Data centre technicians link transceivers and patch panels inside racks, and they replace cords while the neighbouring links are live. They need a short fibre cord with one plug at each end: an LC simplex OM3 multimode patch cord for 850 nm links at 10 Gbit/s. It must click into any standard port and come out with one thumb. It must also slide backward through a bundle without catching. Between the tips the light path mustn't be broken, and the tips must arrive clean.

We expect to sell 300,000 cords a year. This is a cheap product, bought by the box, so cost matters a great deal.

The mating face follows IEC 61754-20. Some panels are recessed, so their ports are deeper than usual.

| Target or limit | Value |
|---|---|
| Length, tip to tip | 2.0 to 2.1 m |
| Port opening; plug frame | 4.69 mm; 4.42 to 4.52 mm square |
| Port depth | 12.1 mm, up to 14.0 mm when recessed |
| Port's latching face, from plug nose and axis | catch at 8.6 mm, 4.3 mm wide, top at 5.05 mm; lever slot for 2.3 mm |
| Ferrule | 1.249 mm across; tip 10.4 mm ahead of the catch when free, 9.9 mm when mated |
| Force between mated tips | 5 to 6 N |
| Spacing of neighbouring ports | 6.25 mm, all usable |
| Straight pull on a mated plug | 50 N, also in humid air |
| Release | catch drops 1.1 mm or more; thumb force 20 N at most; no tool |
| Loss per joint | 0.3 dB at most |
| Matings | 500 |
| Temperature | -20 to 70 °C |
| Rigid plastics | UL 94 V-0 |
| Flat bag for the packed cord | 150 x 190 mm |
| Bend radius of the packed cable | 30 mm or more |

**Design reasoning**

## What the port and the pull demand

The port fixes the plug's face, so my freedom lies behind and inside it. Three loads matter:

- **Tip force:** 5 to 6 N after the port has pushed the ferrule back by 10.4 - 9.9 = 0.5 mm.
- **Cable pull:** 50 N. The mated spring adds 5.5 N at the latch, which makes 55.5 N.
- **Thumb:** 20 N at most, with the catch dropping 1.1 mm.

The pull can't go through the glass. On a 0.125 mm fibre, 50 N / 0.0123 mm² is about 4,070 MPa. The cable's aramid yarn must carry it round the ferrule and into the plug's body.

## Choices that set the layout

| Choice | Taken | Alternative | Why it loses |
|---|---|---|---|
| Anchor for the yarn | brass post, crimped | plastic tube of the same size | It would carry 50 N / 2.07 mm² = 24 MPa, but creeps under the lasting squeeze of the crimp |
| Joining the two bodies | snap | adhesive | Strong enough (55.5 N over about 48 mm² is 1.2 MPa), but it needs a cure and can run into the sliding ferrule's pocket |
| Release | separate trigger over the latch | bare latch lever | The lever ends at 13.8 mm: 1.7 mm stands out of a normal port and nothing out of a 14 mm one. Its free end also snags when drawn backward |
| Pack | five turns | four turns | In the same proportions it is about 198 mm long with the plugs, too long for the bag |

The plug is therefore a front housing with the latch, and a rear body with the trigger and the crimp post. A sprung ferrule floats between them.

## A ferrule that floats but can't turn

I buy the ferrule already pressed into a barrel with a hexagon collar and gauged for length. The collar, 2.8 mm across flats, slides in a 2.95 mm pocket. It may be put in at any of six positions, but it can't be turned to tune the loss once the plug is closed. A cone seat at 30° to the axis centres it in front.

It can move back 1.25 mm: 0.5 mm for mating, 0.35 mm so that the catch can swing past the port's ledge, 0.1 mm for play in the snap, and 0.3 mm in reserve.

The spring has 0.4 mm wire, is 2.8 mm outside and has five active coils. Its rate is Gd⁴/8D³n = 70,000 x 0.0256 / (8 x 13.82 x 5) = 3.24 N/mm. From 6.0 mm free it is fitted at 4.8 mm and mated at 4.3 mm, which gives 1.7 x 3.24 = 5.5 N. At full stroke it is 3.55 mm long, and seven closed coils are solid at 2.8 mm.

A thin PTFE tube on the barrel's stem leads fibre and epoxy in from behind and keeps epoxy off the spring.

## A latch that works as a strut

When the cord is pulled, the latch's leaf is pushed from the catch toward its root. It can therefore buckle, yet it must bend easily under the thumb. I place it along the line from the catch face to the root and taper it from 1.05 mm at the root to 0.8 mm. An even 0.8 mm leaf would keep only (0.8/1.05)³ = 44% of the root's bending stiffness.

The mean stress is 55.5 N / (3.3 x 0.78 mm) = 22 MPa. With bending I estimate 43 MPa, against a yield of about 105 MPa for PEI. Moist PA6 would yield at about 45 MPa, and I estimate that it would buckle at 58 N on the highest ledge, which leaves hardly any reserve. PEI is about twice as stiff, so the latch holds about 2 x 58 = 116 N.

The catch's lower edge stands at 3.55 mm and the roof at 2.235 mm, so the catch can drop 1.3 mm before the roof stops it.

The trigger's leaf is 3.3 mm wide, 0.45 mm thick and 5 mm long. Its head is only 2.3 mm wide, so it can follow the lever into the port's slot. The thumb swings it forward, so it widens only from 15.8 mm, which comes to about 14.7 mm when pressed. Widening from 14.85 mm, it would come to 13.7 mm and strike a 14 mm port. A curved underside cams the lever down.

## A snap the port itself locks

Slits in the housing's roof and floor make two arms. Each spreads 0.43 mm to pass a barb on the rear body's spigot. The barbs bear on 1.86 mm², so the stress is 55.5 / 1.86 = 30 MPa. In a port each side has only (4.69 - 4.47)/2 = 0.11 mm of room, or 0.22 mm on one side if the plug lies against the other wall, so the arms can't open far enough to free the barbs.

A tongue and a key stop the bodies turning, and a shield covers most of the lower slit. The upper slit stays open ahead of the key.

## Materials and processes at 600,000 plugs a year

| Piece | Material | Process | What it asks of the shape |
|---|---|---|---|
| Housing | PEI | injection moulding, two core slides | latch and windows draw sideways; the rear slide forms the slits |
| Rear body | PEI | moulded round the post | trigger and barbs draw sideways; one core pin |
| Crimp post | brass C360 | turned from bar | knurled collar, shallow grooves, through bore |
| Crimp sleeve | aluminium 6061-T4 | turned, then crimped | thin even wall |
| Spring | stainless 304 | coiled | closed ends |
| Guide tube | PTFE | extruded tube, cut | one section |
| Boot, dust cap | TPE | injection moulding | bores on a core; slots open to the mould halves |

PA6 would be cheaper, but it leaves the latch too little reserve in humid air and fails at 70 °C. PEI is a dearer resin and our moulder doesn't run it, so both bodies go to another moulder.

The housing's gate sits in a hollow 0.2 mm deep. Even a stub 0.1 mm proud of the frame would pass the port, 4.57 mm against 4.69 mm, but it would exceed the frame's own limit of 4.52 mm.

Bought in are the ferrule units, OM3 cable of 2.0 mm, 2:1 shrink tube, heat-cured epoxy and twist ties.

## From the crimp to the cable

The sleeve is closed to 3.25 mm across flats. It packs the yarn to a 0.04 mm layer and presses it into the post's three grooves. The shrink tube runs from the sleeve's neck over a bead onto the jacket and grips it. The boot stretches over the crimp, and its crossed slots let the tail bend either way.

## Order of assembly

1. Push the guide tube onto the barrel. Drop the ferrule unit and spring into the housing, and snap in the rear body.
2. Thread boot, shrink tube and sleeve onto the cable, then strip it.
3. Inject epoxy through the guide tube, feed in the fibre, cure and cleave.
4. Fan the yarn over the post, slide up the sleeve and crimp.
5. Shrink the tube and push the boot home.
6. Polish, measure the loss, cap, coil and tie.

## Check against the brief

The model that follows doesn't yet have a trigger that is sure to suit every port, recessed ones above all; it can't be released until the verdict on deep ports is settled.

| Target | Verdict |
|---|---|
| Length | Met: five turns of 389 mm and two plugs of 60 mm give about 2.06 m |
| Frame and latching face | Met if the gate's stub is sheared off inside its hollow: 4.47 mm square; catch at 8.6 mm, 4.3 mm wide, top at 5.05 mm; lever 2.3 mm |
| Deep ports | Not met: the block is clear, but the trigger's head may not be. The plug must go about 0.35 mm past its latched place to click in and to let go. With 0.1 mm of play in the snap and 0.2 mm for the tolerances of two moulded pieces the deepest port reaches to 14.0 + 0.35 + 0.1 + 0.2 = 14.65 mm, and the block starts at 14.7 mm. The head starts at 13.0 mm, so any port deeper than 13.0 - 0.65 = 12.35 mm takes it in. At rest it stands 8.0 mm above the axis, 0.85 mm higher than the lever, and the slot is only sure to have room for the lever. Fully pressed, the head comes forward to about 11.9 mm, so it dips into a normal port of 12.1 mm too, about 0.3 mm higher than the lever stands there at rest. The buyer has to give the slot's height; if it's too low, head and lever have to be laid out again |
| Ferrule and tip position | Met: 1.249 mm; 10.4 mm free |
| Tip force | 5.5 N at nominal sizes; spring tolerance to be tested |
| Port spacing | Met: the block is 5.2 mm wide, and the boot swells to about 5.4 mm over the crimp, which leaves 0.8 mm between plugs |
| 50 N pull | To be tested: 55.5 N at the latch against an estimated 116 N; PEI takes up little water, so humid air hardly lowers that; the crimp's grip also needs a pull test |
| Catch drop | Met by the latch itself: 1.3 mm; whether the trigger can press it that far in a port also hangs on the height of the port's slot |
| Thumb force | To be tested; estimate up to 13 N, as in dry PA6, which is about as stiff as PEI |
| Loss, 500 matings | To be tested |
| -20 to 70 °C | To be tested over the whole range. At 70 °C PEI keeps about 85% of its stiffness and 75% of its strength: the latch holds about 0.85 x 116 = 99 N against 55.5 N, and the snap's barbs bear 30 MPa against 0.75 x 105 = 79 MPa. Moist PA6 keeps only about half of both, so the latch would buckle near 58 / 2 = 29 N, and the barbs would pass their yield of about 45 / 2 = 23 MPa |
| V-0 | To be tested at the thinnest walls, about 0.4 mm |
| Bag | Met: about 131 x 164 mm with plugs |
| Bend radius | Met: about 40 mm at the tightest |
| Unbroken light path | Met: one fibre runs from tip to tip |
| Sliding through a bundle, clean tips | To be tested; the trigger slopes up from the rear over the latch's free end, and a cap covers each tip |
| Low cost | Not costed: the PEI, the other moulder's price and the assembly work on each plug have to be added up before release |

The weak spot that remains is high strain. I estimate 3.1 to 3.5% in the leaves at release, 3.35% at the slits' ends during the snap, and 4.1% in compression in the notch at the latch's root. Dry PA6 yields near 4%. PEI yields near 7%, which gives room for a single bend but doesn't show that the leaves last 500 matings, so all these strains come first in testing. The plug isn't watertight; the cap only keeps dust off.

design.py (build123d, millimetres) builds the pieces and their assembly, and ends with product, the parts list, where each made piece names the folder of its shop programs. Its other words: bodies: what moves as one, the first standing still; joins: how the copies of a body hold; joints: a tree, each at 0 in the pose drawn; after: joints that move first; holds_by: the pair that keeps a setting, or hand, or load; flexible: thin and springy; stops: copies that meet at the end of a range; followers: pushed along until they touch; springs: their two ends; cables: drawn only; order: each copy with the way it comes from, and how far; show: about six seconds of the product at work; set: formed after fitting; comes_out: pulls right out; in_place: wound, tied or threaded where it sits; limbs: a latch, tab or flap that bends as part of its piece; yearly: how many are made in a year; spec: the ratings, loads, sizes and flows of such a product; tools: tool points with their payload.

FILE: design.py
"""LC simplex OM3 patch cord, 2 m, coiled, tied and capped."""
from math import cos, radians, sin, tan

from build123d import *

# Each plug piece lies along x, from the housing's nose toward the cable; the latch is on +z.

# LC plug face, IEC 61754-20 and TIA-604-10
FRAME, FRAME_R, FRAME_L, NOSE_CHAMFER, NOSE_BORE, NOSE_DEPTH = 4.47, 0.4, 12.1, 0.3, 3.1, 3.4
CATCH_X, CATCH_Z, EAR_W, EAR_TOP = 8.6, 3.55, 4.3, 5.05
ROOT_X, ROOT_W, ROOT_TOP, LEVER_W, LATCH_SLOPE = 1.2, 3.3, 3.45, 2.3, 14
FERRULE_D, FERRULE_L, FERRULE_OUT, FERRULE_FACE, FERRULE_LEAD, FIBRE_BORE = 1.249, 6.5, 4.95, 0.8, 30, 0.127
TIP_TO_CATCH, MATED = 10.4, 0.5  # a port pushes the ferrule back by MATED

# Housing
NOTCH_TOP, SEAM_W, SEAM_DEPTH, PLAY = -1.2, 0.3, 0.1, 0.1
KNEE_X, KNEE_R, LEAF_T, EAR_X, EAR_LAND = 4.4, 3.0, 0.8, 6.8, 0.35
GAP_X, GAP_R, LEAF_ROOT_T = 2.9, 0.15, 1.05  # the round end of the gap under the leaf
LEVER_END, LEVER_Z, LEVER_R, NUB_R, NUB_TOP, LATCH_R = 13.8, 5.9, 0.8, 0.4, 7.15, 0.3
WINDOW_X, WINDOW_L, WINDOW_H, SLIT_W = 9.1, 1.2, 2.3, 1.4
SEAT_D, SEAT_ANGLE, POCKET_AF, POCKET_END, SOCKET_D, SOCKET_MOUTH = 2.2, 30, 2.95, 6.0, 3.3, 3.45
SLIT_X, MOUTH_D = 4.9, 3.7  # the slits part roof and floor into two snap arms
GATE_X, GATE_R, GATE_DEPTH = 3.3, 2.0, 0.2  # a hollow that keeps the gate's stub out of the port's way

# Barrel, guide tube and spring
BARREL_NOSE_D, COLLAR_AF, COLLAR_D, COLLAR_END, TAIL_D = 1.9, 2.8, 3.15, 4.6, 1.9
STEM_L, STEM_D, STEM_BARB, STEM_TIP = 2.0, 1.28, 1.34, 1.2
STROKE = 1.25  # MATED, 0.35 for the ears to swing past the port's ledge, the snap's play and a reserve
FERRULE_SEAT, BUFFER_BORE, FUNNEL_D, FUNNEL_L, BUFFER_X = 1.245, 1.0, 0.7, 0.6, 4.9
GUIDE_D, GUIDE_BORE, GUIDE_END = 1.5, 1.25, 22.7  # the tube is stretched over the stem's barb
WIRE, SPRING_D, COILS, SPRING_FREE, SPRING_FITTED = 0.4, 2.8, 5, 6.0, 4.8  # 5.5 N when mated

# Rear body and trigger
BLOCK_X, BLOCK_END, BLOCK_W, BLOCK_H, BLOCK_R, EDGE = 14.7, 19.7, 5.2, 5.4, 0.9, 0.2  # the block stays out of a 14 mm port
SPIGOT_PLAY, GUIDE_WAY, BARB_H, BARB_LAND, SHIELD_T = 0.05, 1.65, 0.45, 0.3, 0.6
TRIGGER_W, TRIGGER_T, TRIGGER_KNEE, TRIGGER_R, FLEX_L = 3.3, 0.45, 15.5, 1.2, 5.0
HEAD_END = 15.8  # up to here the trigger is no wider than the lever, so that it clears a deep port when pressed
CAM = [(13.0, 7.55), (13.8, 7.15), (14.85, 5.1)]  # the trigger's underside, from its tip back
RIB_R, RIB_PITCH, RIBS = 0.25, 0.55, 3
LATCH_SWING, TRIGGER_SWING = 16, 15  # the ears drop 1.35, until the latch lies on the housing's roof

# Crimp
POST_X, POST_END, POST_D, POST_BORE, ANCHOR_D, ANCHOR_L = 15.5, 24.0, 2.6, 1.7, 3.1, 1.5  # the anchor is knurled
GROOVE_D, GROOVE_W, GROOVE_PITCH, GROOVES = 2.35, 0.5, 1.0, 3
YARN_T = 0.04  # the crimp packs the yarn solid, to under half of its loose section
SLEEVE_X, SLEEVE_FLOOR, SHOULDER_X, SLEEVE_END, SLEEVE_CHAMFER = 20.2, 24.6, 25.2, 28.2, 0.3
SLEEVE_D, SLEEVE_BORE, CRIMP_AF, SPOUT_D, SPOUT_BORE, BEAD_D, BEAD_L = 3.6, 2.85, 3.25, 2.8, 2.15, 3.0, 1.0
SHRINK_T, SHRINK_TAPER, SHRINK_END = 0.2, 1.5, 58.0

# Boot and dust cap
BOOT_L, BOOT_D, BOOT_WAIST_X, BOOT_WAIST_D, BOOT_END_D = 24.0, 5.2, 13.0, 4.8, 3.7
BOOT_MOUTH, BOOT_BORE, BOOT_GRIP_L, BOOT_END_BORE, LEAD_IN = 3.9, 3.2, 9.0, 2.45, 0.3
SLOT_X, SLOT_PITCH, SLOT_W, SLOT_WEB, SLOTS = 15.6, 1.6, 0.5, 1.4, 4
CAP_X, CAP_HEAD_D, CAP_HEAD_T, CAP_D, CAP_BLEND = -4.7, 4.7, 1.0, 3.0, 0.8
CAP_END_D, CAP_MOUTH, CAP_BORE, CAP_GRIP_X, CAP_DEPTH, CAP_OFF = 2.85, 1.4, 1.05, -0.4, 5.8, 9

# Cable, coil and tie
CABLE_D, BUFFER_D, FIBRE_D, JACKET_BORE = 2.0, 0.9, 0.125, 1.4
TURNS, COIL_A, COIL_B = 5, 55, 68.5
LAY_R, LAY_SLACK, LAY_START, LAY_STEP = 2.0, 0.8, 10, 60
LEFT_END, RIGHT_END, SPLAY, LEFT_DIP = (-6.4, -4.1, 4.55), (2.4, -2.9, BLOCK_H / 2), 16, 2
TIE_D, TIE_R, TIE_Y, TIE_SPREAD = 1.1, 3.95, -0.5, 1.25
TWIST_R, TWIST_Y, TWIST_PITCH, TWIST_DROOP = 0.6, 5.45, 3.5, 22

BEIGE, WHITE, AQUA = "#94805f plastic", "#ebe6e4 plastic", "#0bb5b0 plastic"
FLANGED_FERRULE = "LC ferrule 1.249 with hexagon flange, multimode"

HALF, TIP_X, HOUSING_L = FRAME / 2, CATCH_X - TIP_TO_CATCH, BLOCK_X - PLAY
BARREL_X, FERRULE_END = TIP_X + FERRULE_OUT, TIP_X + FERRULE_L
SPIGOT_X = COLLAR_END + SPRING_FITTED
TAIL_END = SPIGOT_X - STROKE
STEM_X = TAIL_END + (TAIL_D - GUIDE_WAY) / 2
STEM_END, BARB_X = STEM_X + STEM_L, WINDOW_X + WINDOW_L
BEAD_X, TIE_Z = SLEEVE_END - BEAD_L, TIE_R + TIE_D / 2
GROOVE_XS = [POST_END - GROOVE_PITCH * (k + 1) for k in reversed(range(GROOVES))]


def turned(*points):
    """An outline of (x, diameter) points, revolved about the plug's axis."""
    with BuildPart(mode=Mode.PRIVATE) as solid:
        with BuildSketch():
            Polygon(*[(x, d / 2) for x, d in points], align=None)
        revolve(axis=Axis.X)
    return solid.part


def on_leaf(x, above=0):
    """A point of the latch's side view, so far above the leaf's sloping underside."""
    return x, ROOT_TOP - LEAF_T + (x - KNEE_X) * tan(radians(LATCH_SLOPE)) + above


def in_socket(x, play=0):
    """The point of the housing's tapered socket at x, or of what fits it with that play."""
    return x, SOCKET_D + (SOCKET_MOUTH - SOCKET_D) * (x - POCKET_END) / (HOUSING_L - POCKET_END) - play


def on_cone(d):
    """The point of the barrel's cone, and of its seat, that has the diameter d."""
    return BARREL_X + (d - BARREL_NOSE_D) / 2 / tan(radians(SEAT_ANGLE)), d


def nose_bore():
    return turned((0, 0), (0, NOSE_BORE), (NOSE_DEPTH, NOSE_BORE), (NOSE_DEPTH, 0))


def housing_bore():
    """Cone seat, hexagon pocket and the socket for the rear body, each with its lead-in."""
    with BuildPart(mode=Mode.PRIVATE) as bore:
        with BuildSketch(Plane.YZ.offset(NOSE_DEPTH)):
            RegularPolygon(POCKET_AF / 2, 6, major_radius=False)
        extrude(amount=POCKET_END - NOSE_DEPTH + LEAD_IN)
        add(turned((NOSE_DEPTH, 0), (NOSE_DEPTH, SEAT_D), on_cone(SEAT_D), on_cone(SOCKET_D), in_socket(POCKET_END), in_socket(HOUSING_L), (HOUSING_L, 0)), mode=Mode.INTERSECT)
        add(turned((POCKET_END - EDGE, 0), (POCKET_END - EDGE, SPRING_D), in_socket(POCKET_END + LEAD_IN), in_socket(HOUSING_L - LEAD_IN), (HOUSING_L, MOUTH_D), (HOUSING_L, 0)))
    return bore.part


def slits(end):
    with BuildPart(mode=Mode.PRIVATE) as cut:
        with BuildSketch():
            with Locations((SLIT_X, 0)):
                Circle(SLIT_W / 2)
                Rectangle(end - SLIT_X, SLIT_W, align=(Align.MIN, Align.CENTER))
        extrude(amount=HALF, both=True)
    return cut.part


def make_housing():
    with BuildPart() as housing:
        with BuildSketch(Plane.YZ):
            RectangleRounded(FRAME, FRAME, FRAME_R)
        extrude(amount=HOUSING_L)
        chamfer(housing.faces().sort_by(Axis.X)[0].edges(), NOSE_CHAMFER)
        # A seam marks off the neck, which is open below for the rear body's tongue
        with BuildSketch(Plane.YZ.offset(FRAME_L)):
            Rectangle(FRAME, FRAME)
            RectangleRounded(FRAME - 2 * SEAM_DEPTH, FRAME - 2 * SEAM_DEPTH, FRAME_R, mode=Mode.SUBTRACT)
        extrude(amount=SEAM_W, mode=Mode.SUBTRACT)
        with Locations((FRAME_L, 0, NOTCH_TOP)):
            Box(FRAME, FRAME, FRAME, align=(Align.MIN, Align.CENTER, Align.MAX), mode=Mode.SUBTRACT)
        # Latch: a tapered leaf, which lies in the line of a pull from the catch face down to its root, so that it doesn't buckle
        heel = [on_leaf(EAR_X), (CATCH_X, CATCH_Z)]
        ramp = [(CATCH_X, EAR_TOP), (CATCH_X - EAR_LAND, EAR_TOP), on_leaf(EAR_X, LEAF_T)]
        with BuildSketch(Plane.XZ) as leaf:
            Polygon((ROOT_X, HALF), (KNEE_X, HALF), on_leaf(KNEE_X), *heel, *ramp, (KNEE_X, ROOT_TOP), (ROOT_X, ROOT_TOP), align=None)
            fillet(leaf.vertices().sort_by_distance((ROOT_X, ROOT_TOP, 0))[0], LATCH_R)
            fillet(leaf.vertices().sort_by_distance((KNEE_X, ROOT_TOP, 0))[0], KNEE_R)
        extrude(amount=ROOT_W / 2, both=True)
        # The gap under the leaf dips into the roof
        gap_top = ROOT_TOP - LEAF_ROOT_T
        with BuildSketch(Plane.XZ):
            Polygon((GAP_X, gap_top), (GAP_X, gap_top - 2 * GAP_R), (KNEE_X, HALF), on_leaf(KNEE_X), align=None)
            with Locations((GAP_X, gap_top - GAP_R)):
                Circle(GAP_R)
        extrude(amount=HALF, both=True, mode=Mode.SUBTRACT)
        # Ears that catch in the port, and the lever with its nub
        with BuildSketch(Plane.XZ):
            Polygon(*heel, *ramp, align=None)
        extrude(amount=EAR_W / 2, both=True)
        with BuildSketch(Plane.XZ) as lever:
            nub = Vector(LEVER_END - NUB_R, NUB_TOP - NUB_R)
            neck = Vector(nub.X - NUB_R, EAR_TOP + (nub.X - NUB_R - ramp[1][0]) * tan(radians(LATCH_SLOPE)))
            Polygon(heel[1], (LEVER_END, LEVER_Z), (LEVER_END, nub.Y), (neck.X, nub.Y), neck, ramp[1], align=None)
            fillet(lever.vertices().sort_by_distance((LEVER_END, LEVER_Z, 0))[0], LEVER_R)
            with Locations(nub):
                Circle(NUB_R)
        extrude(amount=LEVER_W / 2, both=True)
        add([nose_bore(), housing_bore(), slits(HOUSING_L)], mode=Mode.SUBTRACT)
        with Locations((WINDOW_X + WINDOW_L / 2, 0, 0)):
            Box(WINDOW_L, FRAME, WINDOW_H, mode=Mode.SUBTRACT)
        with Locations((GATE_X, 0, GATE_DEPTH - HALF - GATE_R)):
            Cylinder(GATE_R, FRAME, rotation=(90, 0, 0), mode=Mode.SUBTRACT)
    return housing.part


def guide_way():
    """The rear body's bore; its cone leads the guide tube in and stops the barrel."""
    return turned((SPIGOT_X, 0), (SPIGOT_X, TAIL_D), (STEM_X + STROKE, GUIDE_WAY), (BLOCK_END, GUIDE_WAY), (BLOCK_END, 0))


def make_rear_body():
    tip, root, barb = (in_socket(x, SPIGOT_PLAY) for x in (SPIGOT_X, BLOCK_X, BARB_X))
    with BuildPart() as body:
        # Spigot, whose end seats the spring, with crescent barbs for the housing's windows
        with Locations((0, BARB_H, 0), (0, -BARB_H, 0)):
            add(turned((SPIGOT_X, 0), (SPIGOT_X, tip[1] - 2 * BARB_H - EDGE), (BARB_X - BARB_LAND, barb[1]), barb, (BARB_X, 0)))
        Box(2 * BARB_X, FRAME, WINDOW_H - PLAY, mode=Mode.INTERSECT)
        add(turned((SPIGOT_X, 0), (SPIGOT_X, tip[1] - EDGE), in_socket(SPIGOT_X + EDGE, SPIGOT_PLAY), root, (BLOCK_X, 0)))
        # Block, and the tongue and key that keep the housing from turning
        with BuildSketch(Plane.YZ.offset(BLOCK_X)):
            RectangleRounded(BLOCK_W, BLOCK_H, BLOCK_R)
        extrude(amount=BLOCK_END - BLOCK_X)
        chamfer(body.faces().filter_by(Plane.YZ).sort_by(SortBy.AREA)[-2].outer_wire().edges(), EDGE)
        with BuildSketch(Plane.YZ.offset(FRAME_L + PLAY)):
            RectangleRounded(FRAME, FRAME, FRAME_R)
            split(bisect_by=Plane.ZX.offset(NOTCH_TOP - PLAY), keep=Keep.BOTTOM)
            Rectangle(SLIT_W - PLAY, FRAME - 2 * SEAM_DEPTH)
        extrude(amount=BLOCK_X - FRAME_L)
        # A shield that closes the lower slit against dust
        with Locations((SLIT_X, 0, SEAM_DEPTH - HALF)):
            Box(BLOCK_X - SLIT_X, SLIT_W - PLAY, SHIELD_T, align=(Align.MIN, Align.CENTER, Align.MIN))
        # Trigger: a wide thin leaf with thumb ribs, and a head that cams the latch's nub down and follows the lever into the port's slot
        foot, knee = Vector(BLOCK_END - PLAY, BLOCK_H / 2), Vector(TRIGGER_KNEE, CAM[0][1] + TRIGGER_T)
        down = (foot - knee).normalized()
        crotch = foot + Vector(TRIGGER_T / down.Y, 0)
        with BuildSketch(Plane.XZ) as trigger:
            with BuildLine():
                ThreePointArc(*CAM)
                Polyline(CAM[-1], crotch - down * FLEX_L, crotch, (crotch.X - 1, foot.Y), (foot.X, foot.Y - TRIGGER_T), foot, knee, (CAM[0][0], knee.Y), CAM[0])
            make_face()
            for corner, radius in ((knee, TRIGGER_R), (crotch - down * FLEX_L, LATCH_R), (crotch, EDGE), (CAM[-1], EDGE)):
                fillet(trigger.vertices().sort_by_distance(Vector(corner))[0], radius)
            with Locations(*[knee + down * RIB_PITCH * k - down.rotate(Axis.Z, 90) * PLAY for k in range(1, RIBS + 1)]):
                Circle(RIB_R)
        extrude(amount=TRIGGER_W / 2, both=True)
        with BuildSketch(Plane.XY.offset(BLOCK_H / 2)):
            wide = HEAD_END + (TRIGGER_W - LEVER_W) / 2
            Polygon((FRAME_L, LEVER_W / 2), (HEAD_END, LEVER_W / 2), (wide, TRIGGER_W / 2), (wide, TRIGGER_W), (FRAME_L, TRIGGER_W), align=None)
            mirror(about=Plane.XZ)
        extrude(amount=knee.Y, mode=Mode.SUBTRACT)
        add([guide_way(), make_post(), turned((POST_X, 0), (POST_X, POST_D), (BLOCK_END, POST_D), (BLOCK_END, 0))], mode=Mode.SUBTRACT)
    return body.part


def over_grooves(t):
    """The post's outline along the grooves that bite the yarn, or that of a layer t thick on it."""
    land, floor = POST_D + 2 * t, GROOVE_D + 2 * t
    return [point for x in GROOVE_XS for point in ((x + t, land), (x + t, floor), (x + GROOVE_W - t, floor), (x + GROOVE_W - t, land))]


def make_post():
    return turned((POST_X, POST_BORE), (POST_X, ANCHOR_D), (POST_X + ANCHOR_L, ANCHOR_D), (POST_X + ANCHOR_L, POST_D), *over_grooves(0),
                  (POST_END - EDGE, POST_D), (POST_END, GROOVE_D), (POST_END, POST_BORE))


def make_ferrule():
    # The tip is polished to a dome of R7 to R25 and drawn flat
    lead = (FERRULE_D - FERRULE_FACE) / 2 / tan(radians(FERRULE_LEAD))
    return turned((TIP_X, FIBRE_BORE), (TIP_X, FERRULE_FACE), (TIP_X + lead, FERRULE_D), (FERRULE_END, FERRULE_D),
                  (FERRULE_END, FUNNEL_D), (FERRULE_END - FUNNEL_L, FIBRE_BORE))


def make_barrel():
    with BuildPart() as barrel:
        with BuildSketch(Plane.YZ.offset(BARREL_X)):
            RegularPolygon(COLLAR_AF / 2, 6, major_radius=False)
        extrude(amount=STEM_END - BARREL_X)
        # Cone, collar, tail inside the spring, and a barbed stem for the guide tube
        barb = STEM_X + STEM_L / 2
        add(turned((BARREL_X, FERRULE_SEAT), on_cone(BARREL_NOSE_D), on_cone(COLLAR_D), (COLLAR_END, COLLAR_D), (COLLAR_END, TAIL_D),
                   (TAIL_END, TAIL_D), (STEM_X, GUIDE_WAY), (STEM_X, STEM_D), (barb, STEM_D), (barb, STEM_BARB), (STEM_END, STEM_TIP),
                   (STEM_END, BUFFER_BORE), (FERRULE_END, BUFFER_BORE), (FERRULE_END, FERRULE_SEAT)), mode=Mode.INTERSECT)
    return barrel.part


def make_epoxy():
    """Fills the ferrule's funnel round the glass, and the whole barrel round the buffer."""
    # Its film round the glass in the ferrule's bore is a micron thick and left out
    return turned((FERRULE_END - FUNNEL_L, FIBRE_BORE), (FERRULE_END, FUNNEL_D), (FERRULE_END, BUFFER_BORE), (STEM_END, BUFFER_BORE),
                  (STEM_END, BUFFER_D), (BUFFER_X, BUFFER_D), (BUFFER_X, FIBRE_BORE))


def make_guide_tube():
    with BuildPart() as tube:
        with BuildSketch(Plane.YZ.offset(STEM_X)):
            Circle(GUIDE_D / 2)
            Circle(GUIDE_BORE / 2, mode=Mode.SUBTRACT)
        extrude(amount=GUIDE_END - STEM_X)
    return tube.part


def make_spring():
    with BuildPart() as spring:
        with BuildSketch():
            Circle(SPRING_D / 2)
            Circle(SPRING_D / 2 - WIRE, mode=Mode.SUBTRACT)
        extrude(amount=SPRING_FITTED)
    return spring.part


def make_yarn():
    """The cable's strength yarn, fanned out from the jacket's end over the post."""
    return turned((SLEEVE_X, POST_D + 2 * YARN_T), *over_grooves(YARN_T), (POST_END + EDGE / 2, POST_D + 2 * YARN_T), (SLEEVE_FLOOR, JACKET_BORE),
                  (SHOULDER_X, JACKET_BORE), (SHOULDER_X, BUFFER_BORE), (SLEEVE_FLOOR - EDGE / 2, BUFFER_BORE), (POST_END, GROOVE_D),
                  (POST_END - EDGE, POST_D), *reversed(over_grooves(0)), (SLEEVE_X, POST_D))


def make_sleeve(crimped=True):
    """The crimp closes it onto the yarn and presses its wall into the post's grooves."""
    bore, ridges = (POST_D + 2 * YARN_T, over_grooves(YARN_T)) if crimped else (SLEEVE_BORE, [])
    with BuildPart() as sleeve:
        add(turned((SLEEVE_X, bore), (SLEEVE_X, SLEEVE_D), (SHOULDER_X - SLEEVE_CHAMFER, SLEEVE_D), (SHOULDER_X, SLEEVE_D - 2 * SLEEVE_CHAMFER),
                   (SHOULDER_X, SPOUT_D), (BEAD_X, SPOUT_D), (BEAD_X, BEAD_D), (SLEEVE_END, BEAD_D), (SLEEVE_END, SPOUT_BORE),
                   (SLEEVE_FLOOR, SPOUT_BORE), (SLEEVE_FLOOR, bore), *reversed(ridges)))
        if crimped:
            with BuildSketch(Plane.YZ.offset(SLEEVE_X)):
                Circle(SLEEVE_D)
                RegularPolygon(CRIMP_AF / 2, 6, major_radius=False, mode=Mode.SUBTRACT)
            extrude(amount=SLEEVE_FLOOR - SLEEVE_X, mode=Mode.SUBTRACT)
    return sleeve.part

def make_shrink_tube():
    inside = [(SHOULDER_X, SPOUT_D), (BEAD_X - LEAD_IN, SPOUT_D), (BEAD_X, BEAD_D), (SLEEVE_END, BEAD_D), (SLEEVE_END + SHRINK_TAPER, CABLE_D), (SHRINK_END, CABLE_D)]
    return turned(*inside, *[(x, d + 2 * SHRINK_T) for x, d in reversed(inside)])


def boot_bore():
    return turned((0, 0), (0, BOOT_MOUTH), (2 * LEAD_IN, BOOT_BORE), (BOOT_GRIP_L, BOOT_BORE), (BOOT_L, BOOT_END_BORE), (BOOT_L, 0))


def make_boot():
    with BuildPart() as boot:
        with BuildSketch():
            with BuildLine():
                ThreePointArc((0, BOOT_D / 2), (BOOT_WAIST_X, BOOT_WAIST_D / 2), (BOOT_L, BOOT_END_D / 2))
                Polyline((BOOT_L, BOOT_END_D / 2), (BOOT_L, 0), (0, 0), (0, BOOT_D / 2))
            make_face()
        revolve(axis=Axis.X)
        add(boot_bore(), mode=Mode.SUBTRACT)
        # Pairs of flex slots, each a quarter turn from the last
        for k in range(SLOTS):
            with BuildSketch(Plane.YZ.offset(SLOT_X + k * SLOT_PITCH)):
                Circle(BOOT_D / 2)
                Rectangle(2 * BOOT_D, SLOT_WEB, rotation=90 * k, mode=Mode.SUBTRACT)
            extrude(amount=SLOT_W, mode=Mode.SUBTRACT)
    return boot.part

def make_cap():
    under, floor = CAP_X + CAP_HEAD_T, BARREL_X - CAP_DEPTH
    with BuildPart() as cap:
        with BuildSketch() as outline:
            Polygon((CAP_X, 0), (CAP_X, CAP_HEAD_D / 2), (under, CAP_HEAD_D / 2), (under + CAP_BLEND, CAP_D / 2), (BARREL_X, CAP_END_D / 2), (BARREL_X, 0), align=None)
            fillet(outline.vertices().group_by(Axis.Y)[-1].sort_by(Axis.X)[0], LEAD_IN)
        revolve(axis=Axis.X)
        # The bore guides at its mouth and grips the ferrule just behind the tip
        add(turned((floor, 0), (floor, CAP_BORE), (CAP_GRIP_X, CAP_BORE), (CAP_GRIP_X + 2 * LEAD_IN, CAP_MOUTH), (BARREL_X, CAP_MOUTH), (BARREL_X, 0)), mode=Mode.SUBTRACT)
    return cap.part


def make_tie():
    """Two wraps about x; the ends meet on +y and are twisted together by a full turn."""
    wrap = [Vector(TIE_SPREAD * sin(radians(0.42 * a)), TIE_R * cos(radians(a)), TIE_R * sin(radians(a))) for a in range(30, 330, 30)]
    twist = [Vector(TWIST_R, TWIST_Y + TWIST_PITCH * a / 360, 0).rotate(Axis.Y, 50 + a) for a in range(0, 361, 45)]
    half = wrap + twist
    with BuildPart() as tie:
        with BuildLine():
            path = Spline(*[p.rotate(Axis.Y, 180) for p in reversed(half)], (0, TIE_R, 0), *half)
        with BuildSketch(Plane(path @ 0, z_dir=path % 0)):
            Circle(TIE_D / 2)
        sweep(path=path, is_frenet=True)
    return tie.part


def plug_place(end, heading, dip):
    """The place of a plug whose shrink tube ends at that point."""
    return Pos(end) * Rot(Z=heading) * Rot(Y=-dip) * Pos(X=-SHRINK_END)


def at(plug, x, z=0):
    return (plug * Pos(x, 0, z)).position


def way(plug, x=1, y=0):
    return (plug * Pos(x, y, 0)).position - plug.position


def coil_point(angle):
    """The cable's centre so many degrees after the tie: the turns lie round each other like the strands of a rope."""
    t, lay = radians(angle), radians(LAY_START + LAY_STEP * angle / 360)
    spread = LAY_R + LAY_SLACK * sin(t / 2) ** 8
    out, middle = spread * cos(lay), spread + CABLE_D / 2 + (TIE_Z - LAY_R - CABLE_D / 2) * cos(t / 2) ** 8
    return Vector((COIL_A + out) * sin(t), COIL_B - (COIL_B + out) * cos(t), middle + spread * sin(lay))


LEFT, RIGHT = plug_place(LEFT_END, SPLAY, LEFT_DIP), plug_place(RIGHT_END, 180 - SPLAY, 0)
PLUGS = {1: LEFT, 2: RIGHT}
LATCH_HINGE = GAP_X + LEAF_ROOT_T, ROOT_TOP - LEAF_ROOT_T / 2
TRIGGER_HINGE = BLOCK_END - PLAY - TRIGGER_T, BLOCK_H / 2 + LEAD_IN


def cable_layer(d, finish, x, bodies):
    """One layer of the cable, from x in the left plug round the coil to x in the right one."""
    coil = [["cord", coil_point(a), (coil_point(a + 1) - coil_point(a - 1)).normalized()] for a in range(15, 360 * TURNS, 15)]
    return {"d": d, "finish": finish, "through": [[bodies[0], at(LEFT, x), way(LEFT)], ["cord", LEFT_END, way(LEFT)], *coil,
                                                  ["cord", RIGHT_END, -way(RIGHT)], [bodies[1], at(RIGHT, x), -way(RIGHT)]]}


if __name__ == "__main__":
    plugs = [LEFT, RIGHT]
    assembly = Compound(children=[
        *[plug * make_housing() for plug in plugs],  # Housing
        *[plug * make_rear_body() for plug in plugs],  # Rear body
        *[plug * make_post() for plug in plugs],  # Crimp post
        *[plug * make_ferrule() for plug in plugs],  # Ferrule
        *[plug * make_barrel() for plug in plugs],  # Barrel
        *[plug * make_epoxy() for plug in plugs],  # Epoxy
        *[plug * make_guide_tube() for plug in plugs],  # Guide tube
        *[plug * Location((COLLAR_END, 0, 0), (0, 90, 0)) * make_spring() for plug in plugs],  # Spring
        *[plug * make_yarn() for plug in plugs],  # Yarn
        *[plug * make_sleeve() for plug in plugs],  # Crimp sleeve
        *[plug * make_shrink_tube() for plug in plugs],  # Shrink tube
        *[plug * Pos(X=BLOCK_END) * make_boot() for plug in plugs],  # Boot
        *[plug * make_cap() for plug in plugs],  # Dust cap
        Location((0, TIE_Y, TIE_Z), (-TWIST_DROOP, 0, 0)) * make_tie(),  # Tie-1
    ])

product = {
    "name": "LC simplex OM3 patch cord",
    "yearly": 300000,
    "pieces": {
        "Housing": {"folder": "housing", "material": "PEI", "finish": BEIGE},
        "Rear body": {"folder": "rear_body", "material": "PEI", "finish": BEIGE},
        "Crimp post": {"folder": "crimp_post", "material": "brass C360", "finish": "brass"},
        "Guide tube": {"folder": "guide_tube", "material": "PTFE", "finish": "white plastic", "flexible": True},
        "Spring": {"folder": "spring", "material": "stainless steel 304", "finish": "stainless steel"},
        "Crimp sleeve": {"folder": "crimp_sleeve", "material": "aluminium 6061-T4", "finish": "aluminium", "set": True},
        "Boot": {"folder": "boot", "material": "TPE", "finish": WHITE},
        "Dust cap": {"folder": "dust_cap", "material": "TPE", "finish": "#f0f0f0 plastic"},
        # Ferrule and barrel are one stock unit, sold pressed together and gauged for length
        "Ferrule": {"bought": FLANGED_FERRULE, "material": "zirconia", "finish": "white plastic", "grams": 0.05},
        "Barrel": {"bought": FLANGED_FERRULE, "material": "stainless steel 303", "finish": "stainless steel", "grams": 0.11},
        "Epoxy": {"bought": "heat-cured epoxy resin", "material": "epoxy", "finish": "#b5651d plastic", "grams": 0.002},
        # The yarn is loose strands, the end of the cable's own and no separate purchase
        "Yarn": {"bought": "aramid strength yarn of the OM3 cable", "material": "aramid fabric", "finish": "yellow fabric", "grams": 0.01},
        "Shrink tube": {"bought": "thin-wall heat-shrink tube 3.2 x 33, 2:1", "material": "polyolefin", "finish": WHITE, "grams": 0.05, "flexible": True},
        "Tie": {"bought": "twist tie, plastic-covered steel wire", "finish": "white plastic", "grams": 0.1},
    },
    "bodies": {"cord": [],
               **{f"ferrule {n}": [f"Ferrule-{n}", f"Barrel-{n}", f"Epoxy-{n}", f"Guide tube-{n}"] for n in PLUGS},
               **{f"cap {n}": [f"Dust cap-{n}"] for n in PLUGS}},
    "joins": [[f"{a}-{n}", f"{b}-{n}", how] for n in PLUGS for a, b, how in (
        ("Rear body", "Housing", "snap"), ("Rear body", "Crimp post", "overmould"),
        ("Ferrule", "Barrel", "press"), ("Guide tube", "Barrel", "press"),
        ("Epoxy", "Ferrule", "glue"), ("Epoxy", "Barrel", "glue"),  # it pots the cable's glass and 5 mm of its buffer
        ("Crimp sleeve", "Yarn", "crimp"), ("Yarn", "Crimp post", "crimp"),
        ("Shrink tube", "Crimp sleeve", "press"),  # shrunk on by heat, over the bead and onto the cable's jacket
        ("Boot", "Crimp sleeve", "press"))],  # stretched over the crimp and the bead
    "joints": [joint for n, plug in PLUGS.items() for joint in (
        {"name": f"cap {n}", "type": "slide", "on": f"ferrule {n}", "moves": f"cap {n}", "at": at(plug, 0), "axis": -way(plug),
         "range": [0, CAP_OFF], "comes_out": True, "holds_by": [f"Dust cap-{n}", f"Ferrule-{n}"]},
        {"name": f"ferrule {n}", "type": "slide", "on": "cord", "moves": f"ferrule {n}", "at": at(plug, BARREL_X), "axis": way(plug),
         "range": [0, STROKE], "after": {f"cap {n}": CAP_OFF}})],
    # Latch and trigger bend along their leaves and are taken as hinged at their roots
    "limbs": [limb for n, plug in PLUGS.items() for limb in (
        {"name": f"latch {n}", "of": f"Housing-{n}", "box": [[LATCH_HINGE[0], -FRAME, HALF + EDGE], [BLOCK_END, FRAME, NUB_TOP + 1]],
         "at": at(plug, *LATCH_HINGE), "axis": way(plug, 0, 1), "range": [0, LATCH_SWING]},
        {"name": f"trigger {n}", "of": f"Rear body-{n}", "box": [[FRAME_L, -FRAME, TRIGGER_HINGE[1]], [BLOCK_END, FRAME, NUB_TOP + 2]],
         "at": at(plug, *TRIGGER_HINGE), "axis": way(plug, 0, -1), "range": [0, TRIGGER_SWING]})],
    "followers": [{"joint": f"latch {n}", "between": [f"latch {n}", f"trigger {n}"], "toward": -1} for n in PLUGS],
    "stops": [{"joint": f"{joint} {n}", "at": value, "between": [f"{a}-{n}", f"{b}-{n}"]} for n in PLUGS for joint, value, a, b in (
        ("ferrule", 0, "Barrel", "Housing"), ("ferrule", STROKE, "Barrel", "Rear body"), ("cap", 0, "Dust cap", "Barrel"))],
    "springs": [{"copy": f"Spring-{n}", "from": [f"ferrule {n}", at(plug, COLLAR_END)], "to": ["cord", at(plug, SPIGOT_X)]} for n, plug in PLUGS.items()],
    # One bought 50/125 OM3 cable: aqua jacket, tight buffer, and the glass from tip to tip
    "cables": [cable_layer(CABLE_D, AQUA, SHOULDER_X, ("cord", "cord")),
               cable_layer(BUFFER_D, "white plastic", BUFFER_X, ("ferrule 1", "ferrule 2")),
               cable_layer(FIBRE_D, "clear", TIP_X, ("ferrule 1", "ferrule 2"))],
    # The rear body is moulded round the post, and the plug is snapped together dry. Boot, shrink tube and sleeve are threaded on the cable;
    # epoxy and fibre go in from behind through the guide tube, and the tips are polished before the caps go on
    "order": [step for n, plug in PLUGS.items() for step in (
        {"group": f"ferrule {n}", "steps": [
            {"put": [f"Ferrule-{n}", f"Barrel-{n}"]},
            {"put": [f"Guide tube-{n}"], "from": way(plug), "travel": 5}]},
        {"group": f"rear {n}", "steps": [
            {"put": [f"Crimp post-{n}"]},
            {"put": [f"Rear body-{n}"], "from": -way(plug), "travel": 8}]},
        {"group": f"plug {n}", "steps": [
            {"put": [f"Housing-{n}"]},
            {"put": [f"@ferrule {n}"], "from": way(plug), "travel": 18},
            {"put": [f"Spring-{n}"], "from": way(plug), "travel": 20},
            {"put": [f"@rear {n}"], "from": way(plug), "travel": 18},
            {"put": [f"Epoxy-{n}"], "in_place": "poured"},
            {"put": [f"Yarn-{n}"], "from": way(plug), "travel": 8},
            {"put": [f"Crimp sleeve-{n}"], "from": way(plug), "travel": 8},
            {"put": [f"Shrink tube-{n}"], "from": way(plug), "travel": 8},
            {"put": [f"Boot-{n}"], "from": way(plug), "travel": 40}]},
        {"put": [f"@plug {n}"], "from": -way(plug), "travel": 10},
        {"put": [f"Dust cap-{n}"], "from": -way(plug), "travel": CAP_OFF})] + [{"put": ["Tie-1"], "in_place": "tied"}],
    "show": [{"move": {f"{joint} {n}": value for n in PLUGS}, "seconds": 1} for joint, value in (
        ("cap", CAP_OFF), ("ferrule", MATED), ("trigger", TRIGGER_SWING), ("ferrule", 0), ("trigger", 0), ("cap", 0))],
    "spec": {"mates": [[f"Housing-{n}", "LC plug"] for n in PLUGS],
             "work": [{"drive": "trigger 1", "by": "finger", "out": "latch 1", "travel": LATCH_SWING}],
             "loads": [{"on": "Crimp post-1", "newtons": 50, "way": way(LEFT)}],
             "swap": {"pull": way(LEFT), "grip": "Rear body-1", "release": "trigger 1", "tools": False}},
}
